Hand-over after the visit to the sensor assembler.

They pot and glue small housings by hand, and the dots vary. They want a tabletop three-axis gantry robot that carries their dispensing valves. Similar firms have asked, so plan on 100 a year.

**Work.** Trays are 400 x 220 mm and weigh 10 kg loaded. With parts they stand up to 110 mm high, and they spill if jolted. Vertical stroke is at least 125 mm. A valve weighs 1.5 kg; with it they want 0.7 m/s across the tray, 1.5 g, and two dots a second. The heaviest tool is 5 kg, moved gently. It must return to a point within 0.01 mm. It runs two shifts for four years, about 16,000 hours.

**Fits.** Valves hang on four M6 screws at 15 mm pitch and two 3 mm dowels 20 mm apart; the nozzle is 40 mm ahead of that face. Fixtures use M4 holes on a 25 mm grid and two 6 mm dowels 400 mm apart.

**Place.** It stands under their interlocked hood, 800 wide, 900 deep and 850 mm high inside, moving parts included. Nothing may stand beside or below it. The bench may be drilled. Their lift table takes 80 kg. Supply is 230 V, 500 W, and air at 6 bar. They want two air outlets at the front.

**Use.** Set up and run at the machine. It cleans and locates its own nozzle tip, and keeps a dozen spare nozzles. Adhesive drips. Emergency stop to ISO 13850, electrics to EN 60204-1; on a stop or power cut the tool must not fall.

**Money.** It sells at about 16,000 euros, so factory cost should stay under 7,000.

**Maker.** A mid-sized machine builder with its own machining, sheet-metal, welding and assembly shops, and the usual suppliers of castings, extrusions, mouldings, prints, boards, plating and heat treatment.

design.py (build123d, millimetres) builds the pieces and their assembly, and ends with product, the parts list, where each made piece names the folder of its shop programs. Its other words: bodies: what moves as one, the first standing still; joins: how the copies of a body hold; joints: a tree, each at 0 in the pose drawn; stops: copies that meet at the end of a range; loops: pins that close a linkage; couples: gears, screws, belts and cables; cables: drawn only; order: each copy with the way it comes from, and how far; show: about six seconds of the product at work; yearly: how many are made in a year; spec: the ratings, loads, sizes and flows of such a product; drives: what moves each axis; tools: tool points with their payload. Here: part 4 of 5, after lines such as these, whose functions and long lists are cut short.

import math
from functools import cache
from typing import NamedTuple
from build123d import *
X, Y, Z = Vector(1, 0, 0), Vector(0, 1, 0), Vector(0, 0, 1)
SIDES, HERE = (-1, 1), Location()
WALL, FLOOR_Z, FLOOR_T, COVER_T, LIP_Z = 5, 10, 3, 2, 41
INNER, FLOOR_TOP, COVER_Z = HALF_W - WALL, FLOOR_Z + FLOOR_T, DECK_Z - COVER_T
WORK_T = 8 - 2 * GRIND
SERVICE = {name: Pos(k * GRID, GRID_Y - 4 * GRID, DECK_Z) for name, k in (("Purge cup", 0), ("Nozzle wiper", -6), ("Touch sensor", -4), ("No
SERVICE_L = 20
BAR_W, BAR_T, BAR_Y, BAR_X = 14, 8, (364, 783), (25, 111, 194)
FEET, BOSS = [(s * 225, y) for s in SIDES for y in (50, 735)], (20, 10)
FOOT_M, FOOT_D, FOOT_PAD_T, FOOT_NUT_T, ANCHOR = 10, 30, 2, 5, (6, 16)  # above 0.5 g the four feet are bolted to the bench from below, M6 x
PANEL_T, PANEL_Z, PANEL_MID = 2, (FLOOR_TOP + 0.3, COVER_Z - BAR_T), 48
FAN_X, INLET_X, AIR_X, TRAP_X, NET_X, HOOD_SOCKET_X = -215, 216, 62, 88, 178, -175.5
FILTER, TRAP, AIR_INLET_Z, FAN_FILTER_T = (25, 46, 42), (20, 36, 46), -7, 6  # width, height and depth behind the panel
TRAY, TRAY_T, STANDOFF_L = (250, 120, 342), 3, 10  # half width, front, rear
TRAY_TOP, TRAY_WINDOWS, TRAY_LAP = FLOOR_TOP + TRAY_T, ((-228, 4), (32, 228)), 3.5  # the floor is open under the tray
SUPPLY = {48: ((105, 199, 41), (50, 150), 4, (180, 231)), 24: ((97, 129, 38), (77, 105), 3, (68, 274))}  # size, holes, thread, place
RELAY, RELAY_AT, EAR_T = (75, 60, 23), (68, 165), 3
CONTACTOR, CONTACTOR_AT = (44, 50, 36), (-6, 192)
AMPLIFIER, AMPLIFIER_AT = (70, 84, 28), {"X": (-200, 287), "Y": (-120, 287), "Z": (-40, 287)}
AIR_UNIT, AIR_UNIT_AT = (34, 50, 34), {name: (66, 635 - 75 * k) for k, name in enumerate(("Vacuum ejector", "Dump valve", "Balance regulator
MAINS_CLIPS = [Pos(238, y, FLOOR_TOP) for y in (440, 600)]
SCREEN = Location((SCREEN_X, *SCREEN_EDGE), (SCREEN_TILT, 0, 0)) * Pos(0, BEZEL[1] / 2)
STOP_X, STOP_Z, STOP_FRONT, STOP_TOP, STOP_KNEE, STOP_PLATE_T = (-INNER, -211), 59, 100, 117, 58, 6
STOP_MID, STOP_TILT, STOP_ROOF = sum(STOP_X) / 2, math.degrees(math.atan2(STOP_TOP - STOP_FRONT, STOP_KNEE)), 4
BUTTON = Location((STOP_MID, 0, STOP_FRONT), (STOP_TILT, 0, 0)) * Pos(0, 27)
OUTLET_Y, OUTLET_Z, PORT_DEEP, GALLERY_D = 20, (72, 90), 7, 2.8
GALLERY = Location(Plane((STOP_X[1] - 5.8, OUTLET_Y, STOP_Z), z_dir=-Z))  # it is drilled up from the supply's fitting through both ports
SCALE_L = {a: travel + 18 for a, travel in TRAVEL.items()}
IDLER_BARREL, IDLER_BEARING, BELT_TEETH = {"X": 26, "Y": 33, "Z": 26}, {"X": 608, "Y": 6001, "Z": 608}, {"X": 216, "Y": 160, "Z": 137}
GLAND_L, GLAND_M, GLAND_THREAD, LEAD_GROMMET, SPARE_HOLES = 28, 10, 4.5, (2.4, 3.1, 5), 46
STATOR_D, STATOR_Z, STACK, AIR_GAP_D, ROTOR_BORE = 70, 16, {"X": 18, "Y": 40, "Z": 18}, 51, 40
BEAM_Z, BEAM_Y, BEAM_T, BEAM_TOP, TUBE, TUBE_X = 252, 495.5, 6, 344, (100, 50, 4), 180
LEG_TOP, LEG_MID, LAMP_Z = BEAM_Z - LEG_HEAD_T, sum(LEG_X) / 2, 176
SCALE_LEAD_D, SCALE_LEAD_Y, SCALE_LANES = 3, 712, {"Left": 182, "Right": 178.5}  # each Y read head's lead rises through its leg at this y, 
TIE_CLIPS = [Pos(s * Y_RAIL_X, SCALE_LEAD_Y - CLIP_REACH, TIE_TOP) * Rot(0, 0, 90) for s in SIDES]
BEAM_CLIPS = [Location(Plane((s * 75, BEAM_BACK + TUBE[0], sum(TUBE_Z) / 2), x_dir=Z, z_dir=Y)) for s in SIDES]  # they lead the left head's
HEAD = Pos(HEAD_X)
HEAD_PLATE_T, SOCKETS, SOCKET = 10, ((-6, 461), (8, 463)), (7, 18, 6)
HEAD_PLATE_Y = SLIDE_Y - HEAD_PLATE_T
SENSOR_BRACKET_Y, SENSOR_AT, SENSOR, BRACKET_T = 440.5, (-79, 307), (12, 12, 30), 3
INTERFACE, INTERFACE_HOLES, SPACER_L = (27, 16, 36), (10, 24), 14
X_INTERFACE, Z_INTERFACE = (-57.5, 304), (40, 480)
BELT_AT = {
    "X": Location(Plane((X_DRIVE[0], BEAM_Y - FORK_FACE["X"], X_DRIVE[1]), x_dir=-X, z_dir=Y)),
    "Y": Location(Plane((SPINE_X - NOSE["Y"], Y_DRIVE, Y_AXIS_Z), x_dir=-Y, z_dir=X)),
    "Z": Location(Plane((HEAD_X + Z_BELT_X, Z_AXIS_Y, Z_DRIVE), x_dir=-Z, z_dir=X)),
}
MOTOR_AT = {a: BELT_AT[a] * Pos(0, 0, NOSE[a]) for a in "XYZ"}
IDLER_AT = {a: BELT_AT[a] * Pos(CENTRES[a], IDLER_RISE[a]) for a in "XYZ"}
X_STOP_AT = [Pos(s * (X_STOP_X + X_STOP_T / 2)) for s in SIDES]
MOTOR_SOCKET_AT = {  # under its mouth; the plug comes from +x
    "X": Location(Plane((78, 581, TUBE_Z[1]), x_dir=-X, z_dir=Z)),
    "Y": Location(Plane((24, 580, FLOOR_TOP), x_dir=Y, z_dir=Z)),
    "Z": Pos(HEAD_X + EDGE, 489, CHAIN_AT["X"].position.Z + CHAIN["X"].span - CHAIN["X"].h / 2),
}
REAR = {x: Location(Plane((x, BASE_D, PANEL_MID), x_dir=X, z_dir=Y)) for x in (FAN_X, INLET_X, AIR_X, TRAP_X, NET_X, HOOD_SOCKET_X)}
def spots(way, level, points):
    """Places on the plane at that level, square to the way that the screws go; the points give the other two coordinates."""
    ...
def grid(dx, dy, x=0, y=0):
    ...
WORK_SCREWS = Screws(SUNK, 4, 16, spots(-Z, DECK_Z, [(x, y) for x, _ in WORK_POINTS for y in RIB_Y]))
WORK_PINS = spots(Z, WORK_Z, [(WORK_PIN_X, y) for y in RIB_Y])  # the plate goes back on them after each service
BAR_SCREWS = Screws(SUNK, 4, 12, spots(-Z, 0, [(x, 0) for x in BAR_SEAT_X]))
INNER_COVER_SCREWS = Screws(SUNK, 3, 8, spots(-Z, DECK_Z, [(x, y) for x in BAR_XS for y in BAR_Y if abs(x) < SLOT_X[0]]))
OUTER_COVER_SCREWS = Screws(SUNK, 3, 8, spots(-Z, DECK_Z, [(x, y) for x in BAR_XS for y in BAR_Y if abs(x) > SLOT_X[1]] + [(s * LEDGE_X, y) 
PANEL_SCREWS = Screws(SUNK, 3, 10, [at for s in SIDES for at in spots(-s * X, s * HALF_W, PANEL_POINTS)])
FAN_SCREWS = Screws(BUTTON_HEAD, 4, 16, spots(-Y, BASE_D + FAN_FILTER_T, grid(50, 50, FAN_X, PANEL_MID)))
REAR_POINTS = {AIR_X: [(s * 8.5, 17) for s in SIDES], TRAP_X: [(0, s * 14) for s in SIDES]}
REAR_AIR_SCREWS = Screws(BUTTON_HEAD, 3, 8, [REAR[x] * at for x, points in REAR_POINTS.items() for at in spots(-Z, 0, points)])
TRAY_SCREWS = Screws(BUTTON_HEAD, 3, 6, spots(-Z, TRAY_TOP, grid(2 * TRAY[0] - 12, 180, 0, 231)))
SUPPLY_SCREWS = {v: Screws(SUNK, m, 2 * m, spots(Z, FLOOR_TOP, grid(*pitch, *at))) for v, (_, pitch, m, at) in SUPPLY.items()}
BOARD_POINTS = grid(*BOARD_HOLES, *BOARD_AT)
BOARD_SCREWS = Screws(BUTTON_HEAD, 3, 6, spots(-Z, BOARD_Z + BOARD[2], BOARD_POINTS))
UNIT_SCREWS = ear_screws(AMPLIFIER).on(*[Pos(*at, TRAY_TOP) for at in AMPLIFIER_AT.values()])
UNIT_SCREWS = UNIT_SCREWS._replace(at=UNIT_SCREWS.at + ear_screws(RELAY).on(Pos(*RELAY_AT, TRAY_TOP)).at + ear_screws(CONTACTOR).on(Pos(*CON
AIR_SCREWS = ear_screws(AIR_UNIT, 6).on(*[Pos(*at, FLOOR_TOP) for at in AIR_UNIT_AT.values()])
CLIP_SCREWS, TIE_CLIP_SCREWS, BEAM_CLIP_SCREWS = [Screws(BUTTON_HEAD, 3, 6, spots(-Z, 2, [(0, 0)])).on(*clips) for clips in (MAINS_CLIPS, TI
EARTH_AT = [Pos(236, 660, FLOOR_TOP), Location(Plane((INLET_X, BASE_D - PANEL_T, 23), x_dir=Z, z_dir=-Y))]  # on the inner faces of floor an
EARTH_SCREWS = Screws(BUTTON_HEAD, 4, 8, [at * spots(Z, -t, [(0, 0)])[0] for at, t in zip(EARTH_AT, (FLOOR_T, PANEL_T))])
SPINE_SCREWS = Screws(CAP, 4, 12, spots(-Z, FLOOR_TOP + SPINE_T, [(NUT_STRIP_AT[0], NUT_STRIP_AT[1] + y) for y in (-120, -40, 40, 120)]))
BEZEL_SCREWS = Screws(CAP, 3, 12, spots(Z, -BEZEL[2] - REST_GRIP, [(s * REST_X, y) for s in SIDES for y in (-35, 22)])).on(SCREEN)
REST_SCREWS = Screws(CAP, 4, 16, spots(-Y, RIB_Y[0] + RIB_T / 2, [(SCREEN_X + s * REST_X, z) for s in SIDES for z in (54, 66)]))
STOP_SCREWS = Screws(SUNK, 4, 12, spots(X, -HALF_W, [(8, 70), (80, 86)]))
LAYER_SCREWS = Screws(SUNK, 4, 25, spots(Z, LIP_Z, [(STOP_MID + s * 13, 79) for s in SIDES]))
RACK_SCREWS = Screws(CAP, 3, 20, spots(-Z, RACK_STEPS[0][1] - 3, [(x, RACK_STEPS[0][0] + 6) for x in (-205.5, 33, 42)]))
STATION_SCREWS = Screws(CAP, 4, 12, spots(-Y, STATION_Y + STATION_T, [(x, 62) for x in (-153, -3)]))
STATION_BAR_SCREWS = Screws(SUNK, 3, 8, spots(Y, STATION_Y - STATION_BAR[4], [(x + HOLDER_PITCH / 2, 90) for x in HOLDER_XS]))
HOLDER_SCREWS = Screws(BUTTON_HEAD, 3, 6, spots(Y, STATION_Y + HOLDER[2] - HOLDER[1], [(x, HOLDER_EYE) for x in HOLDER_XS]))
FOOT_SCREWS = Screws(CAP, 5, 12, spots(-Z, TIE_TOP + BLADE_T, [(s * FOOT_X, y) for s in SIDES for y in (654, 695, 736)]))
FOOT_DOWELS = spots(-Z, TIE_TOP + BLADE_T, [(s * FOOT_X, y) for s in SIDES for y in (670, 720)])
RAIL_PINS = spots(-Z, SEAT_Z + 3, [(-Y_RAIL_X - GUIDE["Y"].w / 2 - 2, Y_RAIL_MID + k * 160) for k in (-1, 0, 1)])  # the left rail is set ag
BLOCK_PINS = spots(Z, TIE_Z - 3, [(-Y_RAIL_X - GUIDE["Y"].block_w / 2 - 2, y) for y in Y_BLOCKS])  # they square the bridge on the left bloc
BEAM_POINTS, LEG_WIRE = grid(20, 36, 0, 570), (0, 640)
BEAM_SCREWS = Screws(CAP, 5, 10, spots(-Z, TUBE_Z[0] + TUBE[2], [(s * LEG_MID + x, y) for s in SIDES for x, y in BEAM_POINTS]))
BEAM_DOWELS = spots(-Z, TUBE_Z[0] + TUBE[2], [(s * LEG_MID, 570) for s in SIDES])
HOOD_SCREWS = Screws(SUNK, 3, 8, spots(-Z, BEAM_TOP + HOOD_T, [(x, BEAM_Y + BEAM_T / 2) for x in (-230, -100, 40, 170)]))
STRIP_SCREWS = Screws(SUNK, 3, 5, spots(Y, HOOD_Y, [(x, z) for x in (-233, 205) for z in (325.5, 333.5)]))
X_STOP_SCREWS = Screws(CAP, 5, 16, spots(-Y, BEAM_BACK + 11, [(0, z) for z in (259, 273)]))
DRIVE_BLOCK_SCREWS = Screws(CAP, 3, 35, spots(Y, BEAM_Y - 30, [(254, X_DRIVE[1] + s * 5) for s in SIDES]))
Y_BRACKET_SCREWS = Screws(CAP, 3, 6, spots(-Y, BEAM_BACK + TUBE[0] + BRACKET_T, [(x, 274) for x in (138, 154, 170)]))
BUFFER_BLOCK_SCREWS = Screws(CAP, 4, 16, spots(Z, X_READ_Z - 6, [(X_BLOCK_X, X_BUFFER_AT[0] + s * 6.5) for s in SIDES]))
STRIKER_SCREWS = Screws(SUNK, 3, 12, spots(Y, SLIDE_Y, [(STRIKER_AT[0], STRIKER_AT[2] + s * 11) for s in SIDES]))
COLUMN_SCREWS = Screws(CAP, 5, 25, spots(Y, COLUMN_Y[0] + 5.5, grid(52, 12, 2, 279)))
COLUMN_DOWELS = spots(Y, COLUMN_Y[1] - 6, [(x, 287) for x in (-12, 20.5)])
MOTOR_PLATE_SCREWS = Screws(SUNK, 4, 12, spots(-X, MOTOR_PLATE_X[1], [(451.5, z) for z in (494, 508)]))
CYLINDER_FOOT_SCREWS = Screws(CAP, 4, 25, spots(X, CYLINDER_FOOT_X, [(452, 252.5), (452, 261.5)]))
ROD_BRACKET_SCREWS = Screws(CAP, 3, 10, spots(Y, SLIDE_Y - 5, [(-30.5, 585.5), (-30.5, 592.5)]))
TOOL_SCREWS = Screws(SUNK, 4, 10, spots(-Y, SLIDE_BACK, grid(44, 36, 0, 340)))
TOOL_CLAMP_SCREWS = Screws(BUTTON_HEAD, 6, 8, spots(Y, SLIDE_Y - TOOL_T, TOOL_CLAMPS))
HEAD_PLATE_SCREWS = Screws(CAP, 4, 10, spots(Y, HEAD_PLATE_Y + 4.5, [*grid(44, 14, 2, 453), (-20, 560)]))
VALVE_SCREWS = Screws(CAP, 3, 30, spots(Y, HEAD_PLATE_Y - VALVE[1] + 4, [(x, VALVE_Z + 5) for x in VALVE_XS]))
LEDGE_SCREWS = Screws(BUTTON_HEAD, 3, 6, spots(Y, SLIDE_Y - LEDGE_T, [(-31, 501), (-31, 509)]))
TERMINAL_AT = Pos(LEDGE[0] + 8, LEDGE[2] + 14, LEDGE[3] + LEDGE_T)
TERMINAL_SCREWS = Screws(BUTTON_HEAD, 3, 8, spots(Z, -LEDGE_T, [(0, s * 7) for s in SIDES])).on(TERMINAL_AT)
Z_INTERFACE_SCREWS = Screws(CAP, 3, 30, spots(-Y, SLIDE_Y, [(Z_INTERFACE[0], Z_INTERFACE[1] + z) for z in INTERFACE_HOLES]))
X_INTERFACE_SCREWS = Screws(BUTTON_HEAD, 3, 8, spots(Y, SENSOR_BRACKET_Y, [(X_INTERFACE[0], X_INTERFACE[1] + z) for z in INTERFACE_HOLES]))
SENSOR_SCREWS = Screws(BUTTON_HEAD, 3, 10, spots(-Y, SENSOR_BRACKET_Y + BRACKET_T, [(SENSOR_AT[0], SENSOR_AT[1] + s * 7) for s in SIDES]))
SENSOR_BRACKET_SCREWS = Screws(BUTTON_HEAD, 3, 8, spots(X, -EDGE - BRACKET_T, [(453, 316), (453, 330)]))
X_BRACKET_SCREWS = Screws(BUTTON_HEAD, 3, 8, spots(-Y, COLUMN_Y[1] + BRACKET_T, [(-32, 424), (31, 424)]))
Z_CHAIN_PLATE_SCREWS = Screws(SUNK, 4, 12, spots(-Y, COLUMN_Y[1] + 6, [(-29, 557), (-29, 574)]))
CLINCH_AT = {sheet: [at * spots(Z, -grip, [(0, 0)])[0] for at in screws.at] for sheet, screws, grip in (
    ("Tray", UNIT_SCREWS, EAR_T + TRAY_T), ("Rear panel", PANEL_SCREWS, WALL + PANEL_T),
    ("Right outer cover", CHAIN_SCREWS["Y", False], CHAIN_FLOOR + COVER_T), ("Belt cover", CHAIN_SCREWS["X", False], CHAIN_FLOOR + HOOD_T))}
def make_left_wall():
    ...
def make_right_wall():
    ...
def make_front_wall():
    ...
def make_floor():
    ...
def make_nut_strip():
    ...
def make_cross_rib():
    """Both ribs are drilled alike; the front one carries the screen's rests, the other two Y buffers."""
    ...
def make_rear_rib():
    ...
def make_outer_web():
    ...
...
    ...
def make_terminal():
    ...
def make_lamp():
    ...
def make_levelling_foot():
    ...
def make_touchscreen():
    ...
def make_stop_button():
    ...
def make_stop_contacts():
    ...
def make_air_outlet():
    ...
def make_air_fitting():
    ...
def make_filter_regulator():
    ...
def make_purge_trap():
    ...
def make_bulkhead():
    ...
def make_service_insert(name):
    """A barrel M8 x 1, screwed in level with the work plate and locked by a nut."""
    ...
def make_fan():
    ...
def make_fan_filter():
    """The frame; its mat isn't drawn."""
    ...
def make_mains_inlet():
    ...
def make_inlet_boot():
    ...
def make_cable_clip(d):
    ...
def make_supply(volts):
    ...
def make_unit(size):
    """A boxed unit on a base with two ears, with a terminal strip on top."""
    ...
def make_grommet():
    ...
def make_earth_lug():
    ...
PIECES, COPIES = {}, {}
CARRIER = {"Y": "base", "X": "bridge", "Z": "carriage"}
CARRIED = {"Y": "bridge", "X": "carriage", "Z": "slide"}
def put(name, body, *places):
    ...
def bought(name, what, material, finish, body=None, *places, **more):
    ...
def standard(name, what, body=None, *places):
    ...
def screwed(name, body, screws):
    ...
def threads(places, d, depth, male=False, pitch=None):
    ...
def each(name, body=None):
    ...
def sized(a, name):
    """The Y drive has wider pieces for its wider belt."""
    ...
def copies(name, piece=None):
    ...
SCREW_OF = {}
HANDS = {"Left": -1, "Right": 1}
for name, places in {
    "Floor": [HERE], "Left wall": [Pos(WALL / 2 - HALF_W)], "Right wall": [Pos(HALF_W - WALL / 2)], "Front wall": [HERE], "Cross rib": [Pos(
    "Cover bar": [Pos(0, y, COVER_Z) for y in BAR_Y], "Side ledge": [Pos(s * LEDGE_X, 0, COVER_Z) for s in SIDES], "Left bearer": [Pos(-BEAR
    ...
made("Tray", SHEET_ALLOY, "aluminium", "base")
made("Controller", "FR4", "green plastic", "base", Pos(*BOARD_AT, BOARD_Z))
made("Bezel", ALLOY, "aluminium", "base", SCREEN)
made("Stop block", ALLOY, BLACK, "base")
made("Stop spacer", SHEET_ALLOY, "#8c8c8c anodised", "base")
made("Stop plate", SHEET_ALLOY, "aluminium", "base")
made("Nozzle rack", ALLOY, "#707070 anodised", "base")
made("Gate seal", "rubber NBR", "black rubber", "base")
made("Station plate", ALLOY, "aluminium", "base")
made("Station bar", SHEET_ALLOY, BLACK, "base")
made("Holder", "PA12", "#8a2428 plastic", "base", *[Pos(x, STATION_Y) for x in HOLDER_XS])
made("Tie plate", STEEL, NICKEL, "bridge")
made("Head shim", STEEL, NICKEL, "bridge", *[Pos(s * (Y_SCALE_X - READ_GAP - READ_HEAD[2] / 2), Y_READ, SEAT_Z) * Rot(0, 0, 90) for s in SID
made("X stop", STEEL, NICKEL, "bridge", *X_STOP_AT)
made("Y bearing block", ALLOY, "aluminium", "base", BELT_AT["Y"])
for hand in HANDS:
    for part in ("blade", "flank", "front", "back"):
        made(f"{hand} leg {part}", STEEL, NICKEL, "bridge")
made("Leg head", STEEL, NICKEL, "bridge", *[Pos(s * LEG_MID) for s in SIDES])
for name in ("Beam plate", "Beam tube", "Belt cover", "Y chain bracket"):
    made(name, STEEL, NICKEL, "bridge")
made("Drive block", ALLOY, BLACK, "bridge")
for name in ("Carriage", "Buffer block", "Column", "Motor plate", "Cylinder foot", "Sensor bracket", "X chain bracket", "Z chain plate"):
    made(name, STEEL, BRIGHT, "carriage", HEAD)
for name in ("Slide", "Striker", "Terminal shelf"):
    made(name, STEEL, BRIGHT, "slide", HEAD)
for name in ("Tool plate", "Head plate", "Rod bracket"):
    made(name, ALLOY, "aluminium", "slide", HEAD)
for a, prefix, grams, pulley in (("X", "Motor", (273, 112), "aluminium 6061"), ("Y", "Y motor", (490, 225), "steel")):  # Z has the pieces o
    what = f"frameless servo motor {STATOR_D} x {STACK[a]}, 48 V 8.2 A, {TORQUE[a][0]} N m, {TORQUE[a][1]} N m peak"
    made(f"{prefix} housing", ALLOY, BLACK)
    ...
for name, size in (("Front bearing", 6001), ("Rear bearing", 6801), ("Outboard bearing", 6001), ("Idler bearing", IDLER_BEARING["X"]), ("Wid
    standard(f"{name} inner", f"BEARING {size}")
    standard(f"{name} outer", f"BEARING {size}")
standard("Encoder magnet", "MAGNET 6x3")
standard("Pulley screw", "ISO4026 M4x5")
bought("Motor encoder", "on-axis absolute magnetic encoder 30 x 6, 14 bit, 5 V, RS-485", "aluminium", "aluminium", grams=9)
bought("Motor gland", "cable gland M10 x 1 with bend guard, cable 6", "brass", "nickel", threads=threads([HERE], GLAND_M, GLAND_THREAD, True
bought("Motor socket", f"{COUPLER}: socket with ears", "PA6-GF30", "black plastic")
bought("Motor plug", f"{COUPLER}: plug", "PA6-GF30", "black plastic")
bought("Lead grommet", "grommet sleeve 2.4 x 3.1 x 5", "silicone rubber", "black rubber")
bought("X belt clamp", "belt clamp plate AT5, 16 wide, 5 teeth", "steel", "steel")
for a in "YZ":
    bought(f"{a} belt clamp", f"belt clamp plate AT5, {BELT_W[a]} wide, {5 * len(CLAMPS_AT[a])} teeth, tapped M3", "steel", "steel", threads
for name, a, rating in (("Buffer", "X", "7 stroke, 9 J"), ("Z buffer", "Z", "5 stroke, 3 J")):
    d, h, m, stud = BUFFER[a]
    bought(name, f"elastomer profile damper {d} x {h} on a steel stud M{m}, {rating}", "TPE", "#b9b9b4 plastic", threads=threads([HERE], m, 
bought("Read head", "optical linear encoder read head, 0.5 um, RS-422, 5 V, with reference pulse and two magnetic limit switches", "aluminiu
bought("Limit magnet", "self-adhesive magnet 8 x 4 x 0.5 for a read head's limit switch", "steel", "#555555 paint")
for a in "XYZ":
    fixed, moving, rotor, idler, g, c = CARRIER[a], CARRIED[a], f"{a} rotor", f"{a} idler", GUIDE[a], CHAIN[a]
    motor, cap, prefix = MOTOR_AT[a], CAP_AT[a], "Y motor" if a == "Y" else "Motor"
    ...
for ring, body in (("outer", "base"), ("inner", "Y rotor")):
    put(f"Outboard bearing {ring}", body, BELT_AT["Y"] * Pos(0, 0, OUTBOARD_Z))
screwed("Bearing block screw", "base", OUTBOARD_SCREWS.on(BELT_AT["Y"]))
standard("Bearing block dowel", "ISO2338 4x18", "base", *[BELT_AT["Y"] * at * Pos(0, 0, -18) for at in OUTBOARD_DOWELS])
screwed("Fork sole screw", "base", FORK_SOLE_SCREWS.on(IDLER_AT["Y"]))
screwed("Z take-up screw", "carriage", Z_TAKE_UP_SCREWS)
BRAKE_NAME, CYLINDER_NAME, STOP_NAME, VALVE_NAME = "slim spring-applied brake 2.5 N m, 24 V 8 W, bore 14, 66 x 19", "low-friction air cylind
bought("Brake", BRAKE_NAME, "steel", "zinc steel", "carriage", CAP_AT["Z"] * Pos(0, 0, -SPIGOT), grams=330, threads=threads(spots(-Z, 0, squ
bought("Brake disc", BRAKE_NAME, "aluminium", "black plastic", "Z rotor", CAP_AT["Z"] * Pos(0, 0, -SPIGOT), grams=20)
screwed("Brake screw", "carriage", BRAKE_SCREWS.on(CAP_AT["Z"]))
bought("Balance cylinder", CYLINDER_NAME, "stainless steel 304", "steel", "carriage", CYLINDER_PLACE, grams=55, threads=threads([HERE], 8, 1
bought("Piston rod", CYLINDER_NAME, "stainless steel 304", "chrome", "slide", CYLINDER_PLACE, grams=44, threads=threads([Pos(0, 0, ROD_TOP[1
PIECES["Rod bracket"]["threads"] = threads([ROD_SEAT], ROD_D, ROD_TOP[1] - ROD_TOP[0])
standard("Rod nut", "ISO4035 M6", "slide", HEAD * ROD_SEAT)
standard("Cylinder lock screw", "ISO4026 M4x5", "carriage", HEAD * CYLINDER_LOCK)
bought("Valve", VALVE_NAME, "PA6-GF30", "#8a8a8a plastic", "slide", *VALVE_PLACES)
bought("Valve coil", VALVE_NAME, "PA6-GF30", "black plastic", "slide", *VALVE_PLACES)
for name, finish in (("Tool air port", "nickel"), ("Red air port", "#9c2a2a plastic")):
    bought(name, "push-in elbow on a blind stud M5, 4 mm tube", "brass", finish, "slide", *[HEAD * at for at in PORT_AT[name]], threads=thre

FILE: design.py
bought("Tool socket", "panel socket, 10 poles, 24 V 3 A", "PA6", "black plastic", "slide", *[HEAD * Pos(x, HEAD_PLATE_Y, z) for x, z in SOCKETS])
INTERFACE_AT = {"carriage": HEAD * Pos(X_INTERFACE[0], SENSOR_BRACKET_Y + BRACKET_T, X_INTERFACE[1]), "slide": HEAD * Pos(Z_INTERFACE[0], HEAD_PLATE_Y - SPACER_L - INTERFACE[1], Z_INTERFACE[1])}
for body, at in INTERFACE_AT.items():
    bought("Encoder interface", "encoder interpolator in a D-sub HD 15 housing, 5 V", "aluminium", "#9c2a2a paint", body, at, grams=28, threads=threads(spots(Y, 0, [(0, z) for z in INTERFACE_HOLES]), 3, INTERFACE[1]))
    bought("Sub-D plug", "D-sub HD 15 plug with hood", "ABS", "white plastic", body, at)
bought("Interface spacer", "spacer sleeve 3.2 x 6 x 14", "aluminium", "aluminium", "slide", *[HEAD * at * Pos(0, 0, -HEAD_PLATE_T - SPACER_L) for at in Z_INTERFACE_SCREWS.at])
bought("Height sensor", "laser height sensor, 24 V 1 W", "ABS", "#3a3a3a plastic", "carriage", HEAD * Pos(SENSOR_AT[0], SENSOR_BRACKET_Y, SENSOR_AT[1]), threads=threads(spots(-Y, 0, [(0, s * 7) for s in SIDES]), 3, 9))
bought("Tool terminal", "terminal block, 4 poles, 24 V 6 A", "PA6", "black plastic", "slide", HEAD * TERMINAL_AT, threads=threads(spots(Z, 0, [(0, s * 7) for s in SIDES]), 3, 9))
bought("Leg lamp", "LED indicator 6 mm, snap-in, red, 24 V", "PC", "#7a1416 plastic", "bridge", *[Pos(s * LEG_MID) * LAMP_AT for s in SIDES])
standard("Foot dowel", "ISO2338 5x12", "bridge", *[at * Pos(0, 0, -11.8) for at in FOOT_DOWELS])
standard("Beam dowel", "ISO2338 5x10", "bridge", *[at * Pos(0, 0, -10) for at in BEAM_DOWELS])
standard("Column dowel", "ISO2338 4x12", "carriage", *[HEAD * at * Pos(0, 0, -12) for at in COLUMN_DOWELS])
standard("Reference pin", "ISO2338 4x8", "base", *[at * Pos(0, 0, -8) for at in RAIL_PINS])
put("Reference pin", "bridge", *[at * Pos(0, 0, -8) for at in BLOCK_PINS])
standard("Work plate dowel", "ISO2338 4x10", "base", *[at * Pos(0, 0, -4) for at in WORK_PINS])

FOOT_NAME = "bolt-down levelling foot M10 x 21, tapped M6 from below, with bonded rubber pad 30"
bought("Levelling foot", FOOT_NAME, "steel", "zinc steel", "base", *[Pos(*at) for at in FEET],
       threads=threads([Pos(0, 0, 26)], FOOT_M, 21, True) + threads(spots(Z, FOOT_PAD_T, [(0, 0)]), *ANCHOR))
bought("Foot pad", FOOT_NAME, "rubber NBR", "black rubber", "base", *[Pos(*at) for at in FEET])
standard("Foot nut", "ISO4035 M10", "base", *[Pos(*at, FLOOR_Z - FOOT_NUT_T) for at in FEET])
bought("Touchscreen", "7 inch touch display with its computer, 24 V 6 W", "glass", "#303030 plastic", "base", SCREEN, grams=280)
bought("Stop button", STOP_NAME, "PA6", "#e03030 plastic", "base", BUTTON, threads=threads([HERE], 22, 11, True, 1.5))
bought("Stop nut", STOP_NAME, "PA6", "black plastic", "base", BUTTON * Pos(0, 0, -STOP_ROOF - 6), threads=threads([Pos(0, 0, 6)], 22, 6, False, 1.5))
bought("Stop contacts", STOP_NAME, "PA6", "black plastic", "base", BUTTON)
OUTLET_AT = [Location(Plane((STOP_X[1], OUTLET_Y, z), x_dir=way, z_dir=X)) for z, way in zip(OUTLET_Z, (-Y, Z))]
bought("Air outlet", "ball valve M5 with sealing ring and lever, push-in 4 mm tube, 10 bar", "brass", "chrome", "base", *OUTLET_AT, threads=threads([HERE], 5, 4, True))
bought("Air fitting", "straight push-in fitting M5 with sealing ring, 4 mm tube, 10 bar", "brass", "nickel", "base", GALLERY, threads=threads([HERE], 5, 4, True))
for name, what, finish in (("Purge cup", "vacuum cup insert M8 x 1, 4 mm tube", "steel"), ("Nozzle wiper", "flush insert M8 x 1 with a slit silicone wiper", "#3a3a3a plastic"),
                           ("Touch sensor", "flush touch switch M8 x 1 with hardened pad, 24 V 10 mA, 1 um", "steel"), ("Nozzle camera", "barrel camera M8 x 1 with LED ring, USB 5 V 1 W", "steel")):
    bought(name, what, "stainless steel 304", finish, "base", SERVICE[name], threads=threads([HERE], 8, SERVICE_L, True, 1))
    standard("Insert nut", "ISO4035 M8x1", "base", SERVICE[name] * Pos(0, 0, -WORK_T - 4))
PIECES["Work plate"]["threads"] = threads(SERVICE.values(), 8, WORK_T, pitch=1)
bought("Filter regulator", "panel filter regulator, 6 bar, gauge in its knob, drain to the outside, 6 mm tube", "aluminium", "#60646a paint", "base", REAR[AIR_X], grams=110,
       threads=threads(spots(-Z, -PANEL_T, REAR_POINTS[AIR_X]), 3, 8) + threads(spots(-Z, -PANEL_T, [(0, -AIR_INLET_Z)]), 8, 16, pitch=1))
bought("Purge trap", "panel vacuum filter, 10 ml bowl that unscrews from outside, 4 mm tube", "PA6", "#60646a plastic", "base", REAR[TRAP_X], grams=30, threads=threads(spots(-Z, -PANEL_T, REAR_POINTS[TRAP_X]), 3, 8))
bought("Air inlet", "push-in bulkhead fitting M8 x 1, 6 mm tube", "brass", "nickel", "base", REAR[AIR_X] * Pos(0, -AIR_INLET_Z), threads=threads([HERE], 8, 16, True, 1))
bought("Network socket", "panel socket M8 x 1, 4 poles, Ethernet", "brass", "nickel", "base", REAR[NET_X], threads=threads([HERE], 8, 16, True, 1))
bought("Hood socket", "panel socket M8 x 1, 8 poles, for the box with the stop and start buttons outside the hood", "brass", "nickel", "base", REAR[HOOD_SOCKET_X], threads=threads([HERE], 8, 16, True, 1))
standard("Panel nut", "ISO4035 M8x1", "base", *[REAR[x] * Pos(0, 0, -PANEL_T - 4) for x in (NET_X, HOOD_SOCKET_X)])
bought("Fan filter", "filter frame with mat for a 60 mm fan", "ABS", "black plastic", "base", REAR[FAN_X])
bought("Fan", "fan 24 V 2 W, 60 x 60 x 25, with tapped corners, blowing inward", "PBT-GF30", "black plastic", "base", REAR[FAN_X] * Pos(0, 0, -PANEL_T) * Rot(180, 0, 0), grams=64, threads=threads(spots(Z, 0, grid(50, 50)), 4, 25))
bought("Mains inlet", "mains inlet C14 with two-pole switch and fuse T6.3 A, 250 V, snap-in", "PA6 V0", "black plastic", "base", REAR[INLET_X], grams=28)
bought("Inlet boot", "insulating boot for a C14 inlet with switch", "rubber EPDM", "black rubber", "base", REAR[INLET_X])
bought("Mains clip", "cable clip 6 mm, screw-down", "PA6", "white plastic", "base", *MAINS_CLIPS)

bought("Lead clip", f"cable clip {SCALE_LEAD_D} mm, screw-down", "PA6", "black plastic", "bridge", *TIE_CLIPS, *BEAM_CLIPS)
for volts, what, grams in ((48, "48 V 336 W, 7 A, 24 A for 5 s, 199 x 105 x 41", 950), (24, "24 V 150 W, 6.3 A, 129 x 97 x 38", 450)):
    _, pitch, m, at = SUPPLY[volts]
    bought(f"Supply {volts} V", f"mains power supply {what}, with terminal cover", "aluminium", "aluminium", "base", Pos(*at, TRAY_TOP), grams=grams, threads=threads(spots(Z, 0, grid(*pitch)), m, 6))
    screwed(f"Supply {volts} V screw", "base", SUPPLY_SCREWS[volts])
bought("Servo amplifier", "servo amplifier 48 V, 10 A, 25 A peak, CAN, with two-channel safe torque off, short-circuit braking and brake chopper", "aluminium", "#2a2a2a paint", "base", *[Pos(*at, TRAY_TOP) for at in AMPLIFIER_AT.values()], grams=190)
bought("Safety relay", "safety relay 24 V, two channels, four contacts 24 V DC 6 A, with feedback loop", "PA6 V0", "yellow plastic", "base", Pos(*RELAY_AT, TRAY_TOP), grams=150)
bought("Contactor", "DC contactor 60 V 50 A with blow-out magnets, pre-charge resistor and mirror contact, coil 24 V 2 W", "PA6 V0", "black plastic", "base", Pos(*CONTACTOR_AT, TRAY_TOP), grams=140)
for name, what in (("Vacuum ejector", "vacuum ejector with solenoid valve, 24 V 1 W"), ("Dump valve", "solenoid valve 3/2 that vents without power, 24 V 1 W, 6 mm tube"),
                   *[(f"{job} regulator", "proportional relieving regulator with pressure sensor, 0.1 to 6 bar, CAN, 24 V 1.5 W, 4 mm tube") for job in ("Balance", "Dispense")]):
    bought(name, what, "aluminium", "#60646a paint", "base", Pos(*AIR_UNIT_AT[name], FLOOR_TOP), grams=130)
bought("Earth washer", "toothed lock washer DIN 6798 A4", "spring steel", "zinc steel", "base", *EARTH_AT)
bought("Earth lug", "ring terminal M4, 1.5 mm2", "copper", "tin", "base", *[at * Pos(0, 0, 0.5) for at in EARTH_AT])
standard("Earth nut", "ISO4032 M4", "base", *[at * Pos(0, 0, 1.3) for at in EARTH_AT])
for sheet, places in CLINCH_AT.items():
    standard(f"{sheet} nut", "CLINCH M3", COPIES[sheet][0][0], *places)
bought("Grommet", "grommet 10 x 16, for 7 mm plate", "rubber", "black rubber", "bridge", *[Pos(s * LEG_MID, LEG_WIRE[1], BEAM_Z) for s in SIDES])
standard("Board standoff", f"STANDOFF M3x{STANDOFF_L}", "base", *[Pos(*at, FLOOR_TOP) for at in BOARD_POINTS])

for body, frame, sets in (
    ("base", HERE, {"Work plate screw": WORK_SCREWS, "Inner cover screw": INNER_COVER_SCREWS, "Outer cover screw": OUTER_COVER_SCREWS, "Panel screw": PANEL_SCREWS, "Fan screw": FAN_SCREWS, "Tray screw": TRAY_SCREWS,
                    "Board screw": BOARD_SCREWS, "Unit screw": UNIT_SCREWS, "Air unit screw": AIR_SCREWS, "Earth screw": EARTH_SCREWS, "Spine screw": SPINE_SCREWS, "Bezel screw": BEZEL_SCREWS, "Stop block screw": STOP_SCREWS,
                    "Rack screw": RACK_SCREWS, "Station screw": STATION_SCREWS, "Station bar screw": STATION_BAR_SCREWS, "Holder screw": HOLDER_SCREWS, "Rest screw": REST_SCREWS, "Stop layer screw": LAYER_SCREWS,
                    "Cover bar screw": BAR_SCREWS.on(Pos(0, BAR_Y[0], COVER_Z)), "Rear unit screw": REAR_AIR_SCREWS, "Clip screw": CLIP_SCREWS}),
    ("bridge", HERE, {"Leg screw": FOOT_SCREWS, "Beam screw": BEAM_SCREWS, "Belt cover screw": HOOD_SCREWS, "Drive block screw": DRIVE_BLOCK_SCREWS, "Y bracket screw": Y_BRACKET_SCREWS,
                      "X stop screw": X_STOP_SCREWS.on(*X_STOP_AT), "Strip screw": STRIP_SCREWS, "Tie clip screw": TIE_CLIP_SCREWS, "Beam clip screw": BEAM_CLIP_SCREWS}),
    ("carriage", HEAD, {"Column screw": COLUMN_SCREWS, "Motor plate screw": MOTOR_PLATE_SCREWS, "Cylinder foot screw": CYLINDER_FOOT_SCREWS, "X interface screw": X_INTERFACE_SCREWS, "Sensor screw": SENSOR_SCREWS,
                        "Sensor bracket screw": SENSOR_BRACKET_SCREWS, "X bracket screw": X_BRACKET_SCREWS, "Z chain plate screw": Z_CHAIN_PLATE_SCREWS, "Buffer block screw": BUFFER_BLOCK_SCREWS}),
    ("slide", HEAD, {"Rod bracket screw": ROD_BRACKET_SCREWS, "Tool plate screw": TOOL_SCREWS, "Tool clamp screw": TOOL_CLAMP_SCREWS, "Head plate screw": HEAD_PLATE_SCREWS, "Valve screw": VALVE_SCREWS,
                     "Shelf screw": LEDGE_SCREWS, "Terminal screw": TERMINAL_SCREWS, "Z interface screw": Z_INTERFACE_SCREWS, "Striker screw": STRIKER_SCREWS}),
):
    for name, screws in sets.items():
        screwed(name, body, screws.on(frame))

if __name__ == "__main__":
    assembly = Compound(children=[
        *copies("Floor", make_floor()),  # Floor
        *copies("Left wall", make_left_wall()),  # Left wall
        *copies("Right wall", make_right_wall()),  # Right wall
        *copies("Front wall", make_front_wall()),  # Front wall
        *copies("Cross rib", make_cross_rib()),  # Cross rib
        *copies("Rear rib", make_rear_rib()),  # Rear rib
        *copies("Outer web", make_outer_web()),  # Outer web
        *copies("Bar seat", make_bar_seat()),  # Bar seat
        *copies("Cover bar", make_cover_bar()),  # Cover bar
        *copies("Side ledge", make_side_ledge()),  # Side ledge
        *copies("Left bearer", make_bearer(-1)),  # Left bearer
        *copies("Right bearer", make_bearer(1)),  # Right bearer
        *copies("Foot boss", make_foot_boss()),  # Foot boss
        *copies("Divider", make_divider()),  # Divider
        *copies("Screen rest", make_screen_rest()),  # Screen rest
        *copies("Station shelf", make_station_shelf()),  # Station shelf
        *copies("Work plate", make_work_plate()),  # Work plate
        *copies("Left inner cover", make_inner_cover(-1)),  # Left inner cover
        *copies("Right inner cover", make_inner_cover(1)),  # Right inner cover
        *copies("Left outer cover", make_outer_cover(-1)),  # Left outer cover
        *copies("Right outer cover", make_outer_cover(1)),  # Right outer cover
        *copies("Rear panel", make_rear_panel()),  # Rear panel
        *copies("Spine", make_spine()),  # Spine
        *copies("Nut strip", make_nut_strip()),  # Nut strip
        *copies("Tray", make_tray()),  # Tray
        *copies("Controller", make_controller()),  # Controller
        *copies("Bezel", make_bezel()),  # Bezel
        *copies("Stop block", make_stop_block()),  # Stop block
        *copies("Stop spacer", make_stop_layer(LIP_Z, STOP_Z - STOP_PLATE_T)),  # Stop spacer
        *copies("Stop plate", make_stop_layer(STOP_Z - STOP_PLATE_T, STOP_Z)),  # Stop plate
        *copies("Nozzle rack", make_nozzle_rack()),  # Nozzle rack
        *copies("Gate seal", make_gate_seal()),  # Gate seal
        *copies("Station plate", make_station_plate()),  # Station plate
        *copies("Station bar", make_station_bar()),  # Station bar
        *copies("Holder", make_holder()),  # Holder
        *copies("Tie plate", make_tie_plate()),  # Tie plate
        *copies("Head shim", make_head_shim()),  # Head shim
        *copies("Left leg blade", make_leg_blade(-1)),  # Left leg blade
        *copies("Left leg flank", make_leg_flank(-1)),  # Left leg flank
        *copies("Left leg front", make_leg_front(-1)),  # Left leg front
        *copies("Left leg back", make_leg_back(-1)),  # Left leg back
        *copies("Right leg blade", make_leg_blade(1)),  # Right leg blade
        *copies("Right leg flank", make_leg_flank(1)),  # Right leg flank
        *copies("Right leg front", make_leg_front(1)),  # Right leg front
        *copies("Right leg back", make_leg_back(1)),  # Right leg back
        *copies("Leg head", make_leg_head()),  # Leg head
        *copies("Beam plate", make_beam_plate()),  # Beam plate
        *copies("Beam tube", make_beam_tube()),  # Beam tube
        *copies("X stop", make_x_stop()),  # X stop
        *copies("Belt cover", make_belt_cover()),  # Belt cover
        *copies("Y chain bracket", make_y_chain_bracket()),  # Y chain bracket
        *copies("Drive block", make_drive_block()),  # Drive block
        *copies("Carriage", make_carriage()),  # Carriage
        *copies("Buffer block", make_buffer_block()),  # Buffer block
        *copies("Column", make_column()),  # Column
        *copies("Motor plate", make_motor_plate()),  # Motor plate
        *copies("Cylinder foot", make_cylinder_foot()),  # Cylinder foot
        *copies("Sensor bracket", make_sensor_bracket()),  # Sensor bracket
        *copies("X chain bracket", make_x_chain_bracket()),  # X chain bracket
        *copies("Z chain plate", make_z_chain_plate()),  # Z chain plate
        *copies("Slide", make_slide()),  # Slide
        *copies("Striker", make_striker()),  # Striker
        *copies("Terminal shelf", make_terminal_shelf()),  # Terminal shelf
        *copies("Tool plate", make_tool_plate()),  # Tool plate
        *copies("Head plate", make_head_plate()),  # Head plate
        *copies("Rod bracket", make_rod_bracket()),  # Rod bracket
        *copies("X motor cap", make_motor_cap("X")),  # X motor cap
        *copies("X motor shaft", make_motor_shaft("X")),  # X motor shaft
        *copies("Motor housing", make_motor_housing()),  # Motor housing
        *copies("Idler", make_idler("X")),  # Idler
        *copies("Idler axle", make_idler_axle("X")),  # Idler axle
        *copies("Idler block", make_idler_block("X")),  # Idler block
        *copies("Wide idler", make_idler("Y")),  # Wide idler
        *copies("Wide idler axle", make_idler_axle("Y")),  # Wide idler axle
        *copies("Wide idler block", make_idler_block("Y")),  # Wide idler block
        *copies("Y bearing block", make_y_bearing_block()),  # Y bearing block
        *copies("Y motor cap", make_motor_cap("Y")),  # Y motor cap
        *copies("Y motor shaft", make_motor_shaft("Y")),  # Y motor shaft
        *copies("Y motor housing", make_y_motor_housing()),  # Y motor housing
        *copies("Z motor cap", make_motor_cap("Z")),  # Z motor cap
        *copies("Z motor shaft", make_motor_shaft("Z")),  # Z motor shaft
        *copies("X rail", make_rail("X")),  # X rail
        *copies("X block", make_guide_block("X")),  # X block
        *copies("X scale", make_scale(SCALE_L["X"])),  # X scale
        *copies("X belt", make_belt("X")),  # X belt
        *copies("X chain foot", make_chain_link("X", "foot")),  # X chain foot
        *copies("X chain link", make_chain_link("X")),  # X chain link
        *copies("X chain head", make_chain_link("X", "head")),  # X chain head
        *copies("Buffer", make_buffer("X")),  # Buffer
        *copies("Z buffer", make_buffer("Z")),  # Z buffer
        *copies("Limit magnet", make_limit_magnet()),  # Limit magnet
        *copies("Read head", make_read_head()),  # Read head
        *copies("Clamp pad", make_clamp_pad("X")),  # Clamp pad
        *copies("Wide clamp pad", make_clamp_pad("Y")),  # Wide clamp pad
        *copies("Motor stator", make_stator(STACK["X"])),  # Motor stator
        *copies("Motor rotor", make_rotor(STACK["X"])),  # Motor rotor
        *copies("Front bearing outer", make_bearing_outer(6001)),  # Front bearing outer
        *copies("Front bearing inner", make_bearing_inner(6001)),  # Front bearing inner
        *copies("Rear bearing outer", make_bearing_outer(6801)),  # Rear bearing outer
        *copies("Rear bearing inner", make_bearing_inner(6801)),  # Rear bearing inner
        *copies("Outboard bearing outer", make_bearing_outer(6001)),  # Outboard bearing outer
        *copies("Outboard bearing inner", make_bearing_inner(6001)),  # Outboard bearing inner
        *copies("Encoder magnet", make_ring(0, 6, 3)),  # Encoder magnet
        *copies("Motor encoder", make_encoder()),  # Motor encoder
        *copies("Motor gland", make_gland()),  # Motor gland
        *copies("Motor socket", make_motor_socket()),  # Motor socket
        *copies("Motor plug", make_motor_plug()),  # Motor plug
        *copies("Lead grommet", make_ring(*LEAD_GROMMET)),  # Lead grommet
        *copies("Pulley", make_pulley("X")),  # Pulley
        *copies("Wide pulley", make_pulley("Y")),  # Wide pulley
        *copies("Pulley key", make_key("X")),  # Pulley key
        *copies("Wide pulley key", make_key("Y")),  # Wide pulley key
        *copies("Pulley screw", make_set_screw()),  # Pulley screw
        *copies("Pulley spacer", make_pulley_spacer("X")),  # Pulley spacer
        *copies("Wide pulley spacer", make_pulley_spacer("Y")),  # Wide pulley spacer
        *copies("Idler spacer", make_idler_spacer("X")),  # Idler spacer
        *copies("Wide idler spacer", make_idler_spacer("Y")),  # Wide idler spacer
        *copies("Idler bearing outer", make_bearing_outer(IDLER_BEARING["X"])),  # Idler bearing outer
        *copies("Idler bearing inner", make_bearing_inner(IDLER_BEARING["X"])),  # Idler bearing inner
        *copies("Wide idler bearing outer", make_bearing_outer(IDLER_BEARING["Y"])),  # Wide idler bearing outer
        *copies("Wide idler bearing inner", make_bearing_inner(IDLER_BEARING["Y"])),  # Wide idler bearing inner
        *copies("Y rail", make_rail("Y")),  # Y rail
        *copies("Y block", make_guide_block("Y")),  # Y block
        *copies("Y scale", make_scale(SCALE_L["Y"])),  # Y scale
        *copies("Y belt", make_belt("Y")),  # Y belt
        *copies("Y chain foot", make_chain_link("Y", "foot")),  # Y chain foot
        *copies("Y chain link", make_chain_link("Y")),  # Y chain link
        *copies("Y chain head", make_chain_link("Y", "head")),  # Y chain head
        *copies("X belt clamp", make_belt_clamp("X")),  # X belt clamp
        *copies("Y belt clamp", make_belt_clamp("Y")),  # Y belt clamp
        *copies("Z belt clamp", make_belt_clamp("Z")),  # Z belt clamp
        *copies("Y motor stator", make_stator(STACK["Y"])),  # Y motor stator
        *copies("Y motor rotor", make_rotor(STACK["Y"])),  # Y motor rotor
        *copies("Z rail", make_rail("Z")),  # Z rail
        *copies("Z block", make_guide_block("Z")),  # Z block
        *copies("Z scale", make_scale(SCALE_L["Z"])),  # Z scale
        *copies("Z belt", make_belt("Z")),  # Z belt
        *copies("Z chain foot", make_chain_link("Z", "foot")),  # Z chain foot
        *copies("Z chain link", make_chain_link("Z")),  # Z chain link
        *copies("Z chain head", make_chain_link("Z", "head")),  # Z chain head
        *copies("Brake", make_brake()),  # Brake
        *copies("Brake disc", make_brake_disc()),  # Brake disc
        *copies("Balance cylinder", make_cylinder()),  # Balance cylinder
        *copies("Piston rod", make_piston_rod()),  # Piston rod
        *copies("Rod nut", make_nut(6, 10, 3)),  # Rod nut
        *copies("Cylinder lock screw", make_set_screw()),  # Cylinder lock screw
        *copies("Valve", make_valve()),  # Valve
        *copies("Valve coil", make_valve_coil()),  # Valve coil

        *copies("Tool air port", make_air_port()),  # Tool air port
        *copies("Red air port", make_air_port()),  # Red air port
        *copies("Tool socket", make_tool_socket()),  # Tool socket
        *copies("Encoder interface", make_interface()),  # Encoder interface
        *copies("Sub-D plug", make_sub_d_plug()),  # Sub-D plug
        *copies("Interface spacer", make_ring(3.2, 6, SPACER_L)),  # Interface spacer
        *copies("Height sensor", make_height_sensor()),  # Height sensor
        *copies("Tool terminal", make_terminal()),  # Tool terminal
        *copies("Leg lamp", make_lamp()),  # Leg lamp
        *copies("Foot dowel", make_dowel(5, 12)),  # Foot dowel
        *copies("Beam dowel", make_dowel(5, 10)),  # Beam dowel
        *copies("Column dowel", make_dowel(4, 12)),  # Column dowel
        *copies("Bearing block dowel", make_dowel(4, 18)),  # Bearing block dowel
        *copies("Reference pin", make_dowel(4, 8)),  # Reference pin
        *copies("Work plate dowel", make_dowel(4, 10)),  # Work plate dowel
        *copies("Levelling foot", make_levelling_foot()),  # Levelling foot
        *copies("Foot pad", make_ring(ANCHOR[0] + 2, FOOT_D, FOOT_PAD_T)),  # Foot pad
        *copies("Foot nut", make_nut(FOOT_M, 16, FOOT_NUT_T)),  # Foot nut
        *copies("Touchscreen", make_touchscreen()),  # Touchscreen
        *copies("Stop button", make_stop_button()),  # Stop button
        *copies("Stop nut", make_ring(22, 29, 6)),  # Stop nut
        *copies("Stop contacts", make_stop_contacts()),  # Stop contacts
        *copies("Air outlet", make_air_outlet()),  # Air outlet
        *copies("Air fitting", make_air_fitting()),  # Air fitting
        *copies("Purge cup", make_service_insert("Purge cup")),  # Purge cup
        *copies("Nozzle wiper", make_service_insert("Nozzle wiper")),  # Nozzle wiper
        *copies("Touch sensor", make_service_insert("Touch sensor")),  # Touch sensor
        *copies("Nozzle camera", make_service_insert("Nozzle camera")),  # Nozzle camera
        *copies("Insert nut", make_nut(8, 13, 4)),  # Insert nut
        *copies("Air inlet", make_bulkhead()),  # Air inlet
        *copies("Network socket", make_bulkhead()),  # Network socket
        *copies("Hood socket", make_bulkhead()),  # Hood socket
        *copies("Panel nut", make_nut(8, 13, 4)),  # Panel nut
        *copies("Fan", make_fan()),  # Fan
        *copies("Fan filter", make_fan_filter()),  # Fan filter
        *copies("Mains inlet", make_mains_inlet()),  # Mains inlet
        *copies("Inlet boot", make_inlet_boot()),  # Inlet boot
        *copies("Mains clip", make_cable_clip(6)),  # Mains clip
        *copies("Lead clip", make_cable_clip(SCALE_LEAD_D)),  # Lead clip
        *copies("Supply 48 V", make_supply(48)),  # Supply 48 V
        *copies("Supply 24 V", make_supply(24)),  # Supply 24 V
        *copies("Servo amplifier", make_unit(AMPLIFIER)),  # Servo amplifier
        *copies("Safety relay", make_unit(RELAY)),  # Safety relay
        *copies("Contactor", make_unit(CONTACTOR)),  # Contactor
        *copies("Filter regulator", make_filter_regulator()),  # Filter regulator
        *copies("Purge trap", make_purge_trap()),  # Purge trap
        *copies("Dump valve", make_unit(AIR_UNIT)),  # Dump valve
        *copies("Dispense regulator", make_unit(AIR_UNIT)),  # Dispense regulator
        *copies("Balance regulator", make_unit(AIR_UNIT)),  # Balance regulator
        *copies("Vacuum ejector", make_unit(AIR_UNIT)),  # Vacuum ejector
        *copies("Earth lug", make_earth_lug()),  # Earth lug
        *copies("Earth washer", make_ring(4.3, 8, 0.5)),  # Earth washer
        *copies("Earth nut", make_nut(4, 7, 3.2)),  # Earth nut
        *copies("Tray nut", make_clinch_nut()),  # Tray nut
        *copies("Rear panel nut", make_clinch_nut()),  # Rear panel nut
        *copies("Right outer cover nut", make_clinch_nut()),  # Right outer cover nut
        *copies("Belt cover nut", make_clinch_nut()),  # Belt cover nut
        *copies("Grommet", make_grommet()),  # Grommet
        *copies("Board standoff", make_ring(3, 4.2, STANDOFF_L)),  # Board standoff
        *copies("X rail screw"),  # X rail screw
        *copies("X block screw"),  # X block screw
        *copies("X clamp screw"),  # X clamp screw
        *copies("X head screw"),  # X head screw
        *copies("X flange screw"),  # X flange screw
        *copies("Cap screw"),  # Cap screw
        *copies("Chain foot screw"),  # Chain foot screw
        *copies("Chain head screw"),  # Chain head screw
        *copies("X idler block screw"),  # X idler block screw
        *copies("Y idler block screw"),  # Y idler block screw
        *copies("Take-up screw"),  # Take-up screw
        *copies("Y rail screw"),  # Y rail screw
        *copies("Y block screw"),  # Y block screw
        *copies("Y clamp screw"),  # Y clamp screw
        *copies("Y head screw"),  # Y head screw
        *copies("Y flange screw"),  # Y flange screw
        *copies("Z rail screw"),  # Z rail screw
        *copies("Z block screw"),  # Z block screw
        *copies("Z clamp screw"),  # Z clamp screw
        *copies("Z head screw"),  # Z head screw
        *copies("Z flange screw"),  # Z flange screw
        *copies("Z take-up screw"),  # Z take-up screw
        *copies("Brake screw"),  # Brake screw
        *copies("Supply 48 V screw"),  # Supply 48 V screw
        *copies("Supply 24 V screw"),  # Supply 24 V screw
        *copies("Work plate screw"),  # Work plate screw
        *copies("Inner cover screw"),  # Inner cover screw
        *copies("Outer cover screw"),  # Outer cover screw
        *copies("Panel screw"),  # Panel screw
        *copies("Fan screw"),  # Fan screw
        *copies("Tray screw"),  # Tray screw
        *copies("Board screw"),  # Board screw
        *copies("Unit screw"),  # Unit screw
        *copies("Air unit screw"),  # Air unit screw
        *copies("Earth screw"),  # Earth screw
        *copies("Spine screw"),  # Spine screw
        *copies("Bezel screw"),  # Bezel screw
        *copies("Stop block screw"),  # Stop block screw
        *copies("Rack screw"),  # Rack screw
        *copies("Station screw"),  # Station screw
        *copies("Station bar screw"),  # Station bar screw
        *copies("Holder screw"),  # Holder screw
        *copies("Leg screw"),  # Leg screw
        *copies("Beam screw"),  # Beam screw
        *copies("Belt cover screw"),  # Belt cover screw
        *copies("Drive block screw"),  # Drive block screw
        *copies("Y bracket screw"),  # Y bracket screw
        *copies("Column screw"),  # Column screw
        *copies("Motor plate screw"),  # Motor plate screw
        *copies("Cylinder foot screw"),  # Cylinder foot screw
        *copies("X interface screw"),  # X interface screw
        *copies("Sensor screw"),  # Sensor screw
        *copies("Sensor bracket screw"),  # Sensor bracket screw
        *copies("X bracket screw"),  # X bracket screw
        *copies("Z chain plate screw"),  # Z chain plate screw
        *copies("Rod bracket screw"),  # Rod bracket screw
        *copies("Tool plate screw"),  # Tool plate screw
        *copies("Tool clamp screw"),  # Tool clamp screw
        *copies("Head plate screw"),  # Head plate screw
        *copies("Valve screw"),  # Valve screw
        *copies("Shelf screw"),  # Shelf screw
        *copies("Terminal screw"),  # Terminal screw
        *copies("Z interface screw"),  # Z interface screw
        *copies("Wide take-up screw"),  # Wide take-up screw
        *copies("Pad screw"),  # Pad screw
        *copies("Socket screw"),  # Socket screw
        *copies("Bearing block screw"),  # Bearing block screw
        *copies("Fork sole screw"),  # Fork sole screw
        *copies("Rest screw"),  # Rest screw
        *copies("Stop layer screw"),  # Stop layer screw
        *copies("Cover bar screw"),  # Cover bar screw
        *copies("Rear unit screw"),  # Rear unit screw
        *copies("Clip screw"),  # Clip screw
        *copies("Tie clip screw"),  # Tie clip screw
        *copies("Beam clip screw"),  # Beam clip screw
        *copies("X stop screw"),  # X stop screw
        *copies("Strip screw"),  # Strip screw
        *copies("Buffer block screw"),  # Buffer block screw
        *copies("Striker screw"),  # Striker screw
    ])


# ---- Order of assembly
def fit(names, way=Z, travel=60, body=None):
    """One step: all copies of a piece, or those named, come in from that way."""
    names = names if isinstance(names, list) else [names] if names[0] == "@" or names[-1].isdigit() else each(names, body)
    return {"put": names, "from": [round(v, 4) for v in way], "travel": travel}


def axis_of(place, way=Z):
    return (place * Pos(way)).position - place.position


def drive_in(name, body=None, travel=None):
    """The steps that turn in a set of screws, each along its own axis."""
    ways = {}
    for copy, (on, at) in zip(each(name), COPIES[name]):
        if body in (None, on):
            ways.setdefault(tuple(round(v, 4) for v in axis_of(at)), []).append(copy)
    return [fit(names, way, travel or SCREW_OF[name][2] + 1) for way, names in ways.items()]


def group(name, first, *steps):
    flat = [s for step in steps for s in (step if isinstance(step, list) else [step])]
    return {"group": name, "steps": [{"put": first if isinstance(first, list) else [first]}, *flat]}


def one(name, body):
    return each(name, body)[0]


def motor_steps(a):
    fixed, rotor, prefix, back = CARRIER[a], f"{a} rotor", "Y motor" if a == "Y" else "Motor", axis_of(MOTOR_AT[a])
    brake = [fit(["Brake-1", "Brake disc-1"], back, 40)] if a == "Z" else []
    return group(f"{a} motor", one(f"{prefix} housing", fixed),
                 fit([one("Front bearing outer", fixed), one("Front bearing inner", rotor)], back, 90), fit(f"{a} motor shaft", back, 130), fit("Encoder magnet", back, 20, rotor),
                 fit([one(f"{prefix} stator", fixed), one(f"{prefix} rotor", rotor)], back, 80), fit("Motor gland", axis_of(MOTOR_AT[a], X), 20, fixed), brake,
                 fit([one("Rear bearing outer", fixed), one("Rear bearing inner", rotor)], back, 20), fit(f"{a} motor cap", back, 20), drive_in("Cap screw", fixed),
                 drive_in("Brake screw") if brake else [], fit("Lead grommet", back, 10, fixed), fit("Motor encoder", back, 10, fixed))


def idler_steps(a):
    """The spacers are bonded to the inner rings, so that the idler goes into its fork as one."""
    fixed, idler, back = CARRIER[a], f"{a} idler", axis_of(IDLER_AT[a])
    ends = zip(SIDES, each(sized(a, "Idler bearing outer"), idler), each(sized(a, "Idler bearing inner"), fixed), each(sized(a, "Idler spacer"), fixed))
    return group(f"{a} idler", one(sized(a, "Idler"), idler), *[[fit([outer, inner], back * s, 12), fit([spacer], back * s, 5)] for s, outer, inner, spacer in ends])


def hang_idler(a, way, axle_way):
    """The endless belt is laid round the idler before the axle closes the fork."""
    return [idler_steps(a), fit(f"@{a} idler", way, 45), {"put": [f"{a} belt-1"], "in_place": "wound"}, fit(sized(a, "Idler axle"), axle_way, 60, CARRIER[a])]


def pulley_steps(a):
    rotor, side, out = f"{a} rotor", axis_of(BELT_AT[a] * KEY_TURN[a], Y), -axis_of(BELT_AT[a])
    return [fit(sized(a, "Pulley spacer"), out, 55, rotor), fit(sized(a, "Pulley key"), side, 8, rotor), fit(sized(a, "Pulley"), out, 50, rotor), fit("Pulley screw", side, 8, rotor)]


def clamp_steps(a, aside):
    """One arm holds the toothed plate in the belt; the other lays a pad on it, and turns in the short screws."""
    inward = axis_of(BELT_AT[a], Y)
    pads = [fit(copy, -inward, 20) for copy in each(sized(a, "Clamp pad"), CARRIED[a])]
    return [{"put": [f"{a} belt clamp-1"], "path": [[round(v, 4) for v in move] for move in (inward * 3.5, aside * 50)]}, *pads, *drive_in("Pad screw", CARRIED[a])]


def socket_steps(a):
    body = CARRIER[a]
    return [fit("Motor socket", Z, 30, body), *drive_in("Socket screw", body), fit("Motor plug", axis_of(MOTOR_SOCKET_AT[a], X), 12, body)]


def clinch_steps(sheet):
    return drive_in(f"{sheet} nut", travel=5)


def earth_steps(k):
    inward = axis_of(EARTH_AT[k - 1])
    return [fit(f"Earth screw-{k}", -inward, 9), *[fit(f"Earth {part}-{k}", inward, 10) for part in ("washer", "lug", "nut")]]


def chain_steps(a, way, travel):
    """Each link's cheeks spring over the pins of the one before."""
    links = [{"put": [copy], "in_place": "opened"} for copy in (*each(f"{a} chain link"), f"{a} chain head-1")]
    return [group(f"{a} chain", f"{a} chain foot-1", links), fit(f"@{a} chain", way, travel)]


def leg_steps(hand):
    s = HANDS[hand]
    return group(f"{hand} leg", f"{hand} leg blade-1", fit(f"{hand} leg front", -s * X), fit(f"{hand} leg back", -s * X), fit(f"{hand} leg flank", -s * X), fit(f"Leg head-{(s + 3) // 2}"))


FRAME = group("frame", "Floor-1", fit("Nut strip", -Z, 10), fit("Foot boss"), fit("Cross rib-2", Z, 90), fit("Left bearer"), fit("Right bearer"), fit("Rear rib", Z, 90), fit("Outer web"), fit("Bar seat", Y, 20),
              fit("Cross rib-1", Z, 90), fit("Divider", Z, 90), fit("Station shelf", Z, 90), fit("Front wall", -Y), fit("Left wall", -X), fit("Right wall", X), fit("Side ledge"),
              fit("Reference pin", Z, 15, "base"), fit("Work plate dowel", Z, 15), *[[group(f"foot {k}", [f"Levelling foot-{k}", f"Foot pad-{k}"], fit(f"Foot nut-{k}", Z, 25)), fit(f"@foot {k}", -Z, 30)] for k in (1, 2, 3, 4)],
              earth_steps(1), fit("Mains clip", -X, 25), drive_in("Clip screw"), drive_in("Buffer", "base", 8))
Y_DRIVE_UNIT = group("Y drive", "Spine-1", motor_steps("Y"), fit("@Y motor", X), drive_in("Y flange screw"), fit("Bearing block dowel", -X, 20), pulley_steps("Y"),
                     fit("Wide idler block", -X, 60), drive_in("Y idler block screw"), drive_in("Fork sole screw"), hang_idler("Y", Y, -X), clamp_steps("Y", -X),
                     group("outboard", "Y bearing block-1", fit(["Outboard bearing outer-1", "Outboard bearing inner-1"], X, 50)), fit("@outboard", -X, 55), drive_in("Bearing block screw"), drive_in("Wide take-up screw"))
SLIDE_UNIT = group("slide", "Slide-1", fit("Tool plate", -Y), drive_in("Tool plate screw"), drive_in("Tool clamp screw"), fit("Read head", Y, 20, "slide"), drive_in("Z head screw"),
                   fit("Striker", Y, 30), drive_in("Striker screw"), drive_in("Z buffer", travel=6))
HEAD_PLATE_UNIT = group("head plate", "Head plate-1", fit("Tool socket", -Y, 20), fit("Tool air port", -Y, 10), fit("Red air port", -X, 10), *[fit([f"Valve-{k}", f"Valve coil-{k}"], -Y, 20) for k in (1, 2, 3)],
                        drive_in("Valve screw"), fit("Interface spacer", -Y, 20), fit("Encoder interface", -Y, 20, "slide"), drive_in("Z interface screw"), fit("Sub-D plug", Z, 10, "slide"))
Z_UNIT = group("Z unit", "Column-1", fit("Z rail", -Y), drive_in("Z rail screw"), fit("Z scale", -Y), fit("Limit magnet", -Y, 10, "carriage"), fit("Z block", Z, 170), hang_idler("Z", -Z, X), clamp_steps("Z", X),
               group("Z drive", "Motor plate-1", motor_steps("Z"), fit("@Z motor", X), drive_in("Z flange screw"), pulley_steps("Z")), fit("@Z drive", X), drive_in("Motor plate screw"), drive_in("Z take-up screw"),
               SLIDE_UNIT, fit("@slide", -Y), drive_in("Z block screw"), drive_in("Z clamp screw"), HEAD_PLATE_UNIT, fit("@head plate", -Y), drive_in("Head plate screw"),
               group("balance", ["Balance cylinder-1", "Piston rod-1"], fit("Cylinder foot", -Z, 20), fit("Cylinder lock screw", -Y, 8), fit("Rod bracket", Z, 25), fit("Rod nut", Z, 10)),
               fit("@balance", -X), drive_in("Cylinder foot screw"), drive_in("Rod bracket screw"),
               group("sensor", "Sensor bracket-1", fit("Height sensor", -Y, 20), drive_in("Sensor screw")), fit("@sensor", -X), drive_in("Sensor bracket screw"),
               fit("Encoder interface", Y, 30, "carriage"), drive_in("X interface screw"), fit("Sub-D plug", Z, 10, "carriage"),
               group("terminal", "Terminal shelf-1", fit("Tool terminal"), drive_in("Terminal screw")), fit("@terminal", -Y), drive_in("Shelf screw"),
               fit("X chain bracket", Y), drive_in("X bracket screw"), fit("Z chain plate", Y), drive_in("Z chain plate screw"))
TRAY_UNIT = group("tray", "Tray-1", fit("Board standoff", -Z, 15), clinch_steps("Tray"), fit("Supply 48 V"), drive_in("Supply 48 V screw"), fit("Supply 24 V"), drive_in("Supply 24 V screw"),
                  fit("Servo amplifier"), fit("Safety relay"), fit("Contactor"), drive_in("Unit screw"), fit("Controller"), drive_in("Board screw"))
REAR_UNIT = group("rear", "Rear panel-1", fit("Cover bar-2"), clinch_steps("Rear panel"), earth_steps(2), fit("Fan", -Y, 30), fit("Fan filter", Y, 10), drive_in("Fan screw"), fit("Mains inlet", Y, 40), fit("Inlet boot", -Y, 40),
                  fit("Filter regulator", -Y, 20), fit("Purge trap", -Y, 20), drive_in("Rear unit screw"), fit("Air inlet", Y, 25), fit("Network socket", Y, 25), fit("Hood socket", Y, 25), fit("Panel nut", -Y, 20))
STATION_UNIT = group("station", "Station plate-1", fit("Holder", -Y, 10), drive_in("Holder screw"), fit("Station bar", -Y, 10), drive_in("Station bar screw"), fit("Nozzle rack", -Y, 20), drive_in("Station screw"))
STOP_UNIT = group("stop", "Stop block-1", fit("Stop button", axis_of(BUTTON), 25), fit("Stop nut", -axis_of(BUTTON)), fit("Stop contacts", -axis_of(BUTTON)), fit("Air outlet", X, 15), fit("Air fitting", -Z, 10),
                  fit("Stop plate", -Z, 25), fit("Stop spacer", -Z, 25), drive_in("Stop layer screw"))
SCREEN_UNIT = group("screen", "Bezel-1", fit("Touchscreen", axis_of(SCREEN)), fit("Screen rest", -axis_of(SCREEN), 20), drive_in("Bezel screw"))
CARRIAGE_UNIT = group("carriage", "Carriage-1", fit("Column dowel", -Y, 15))
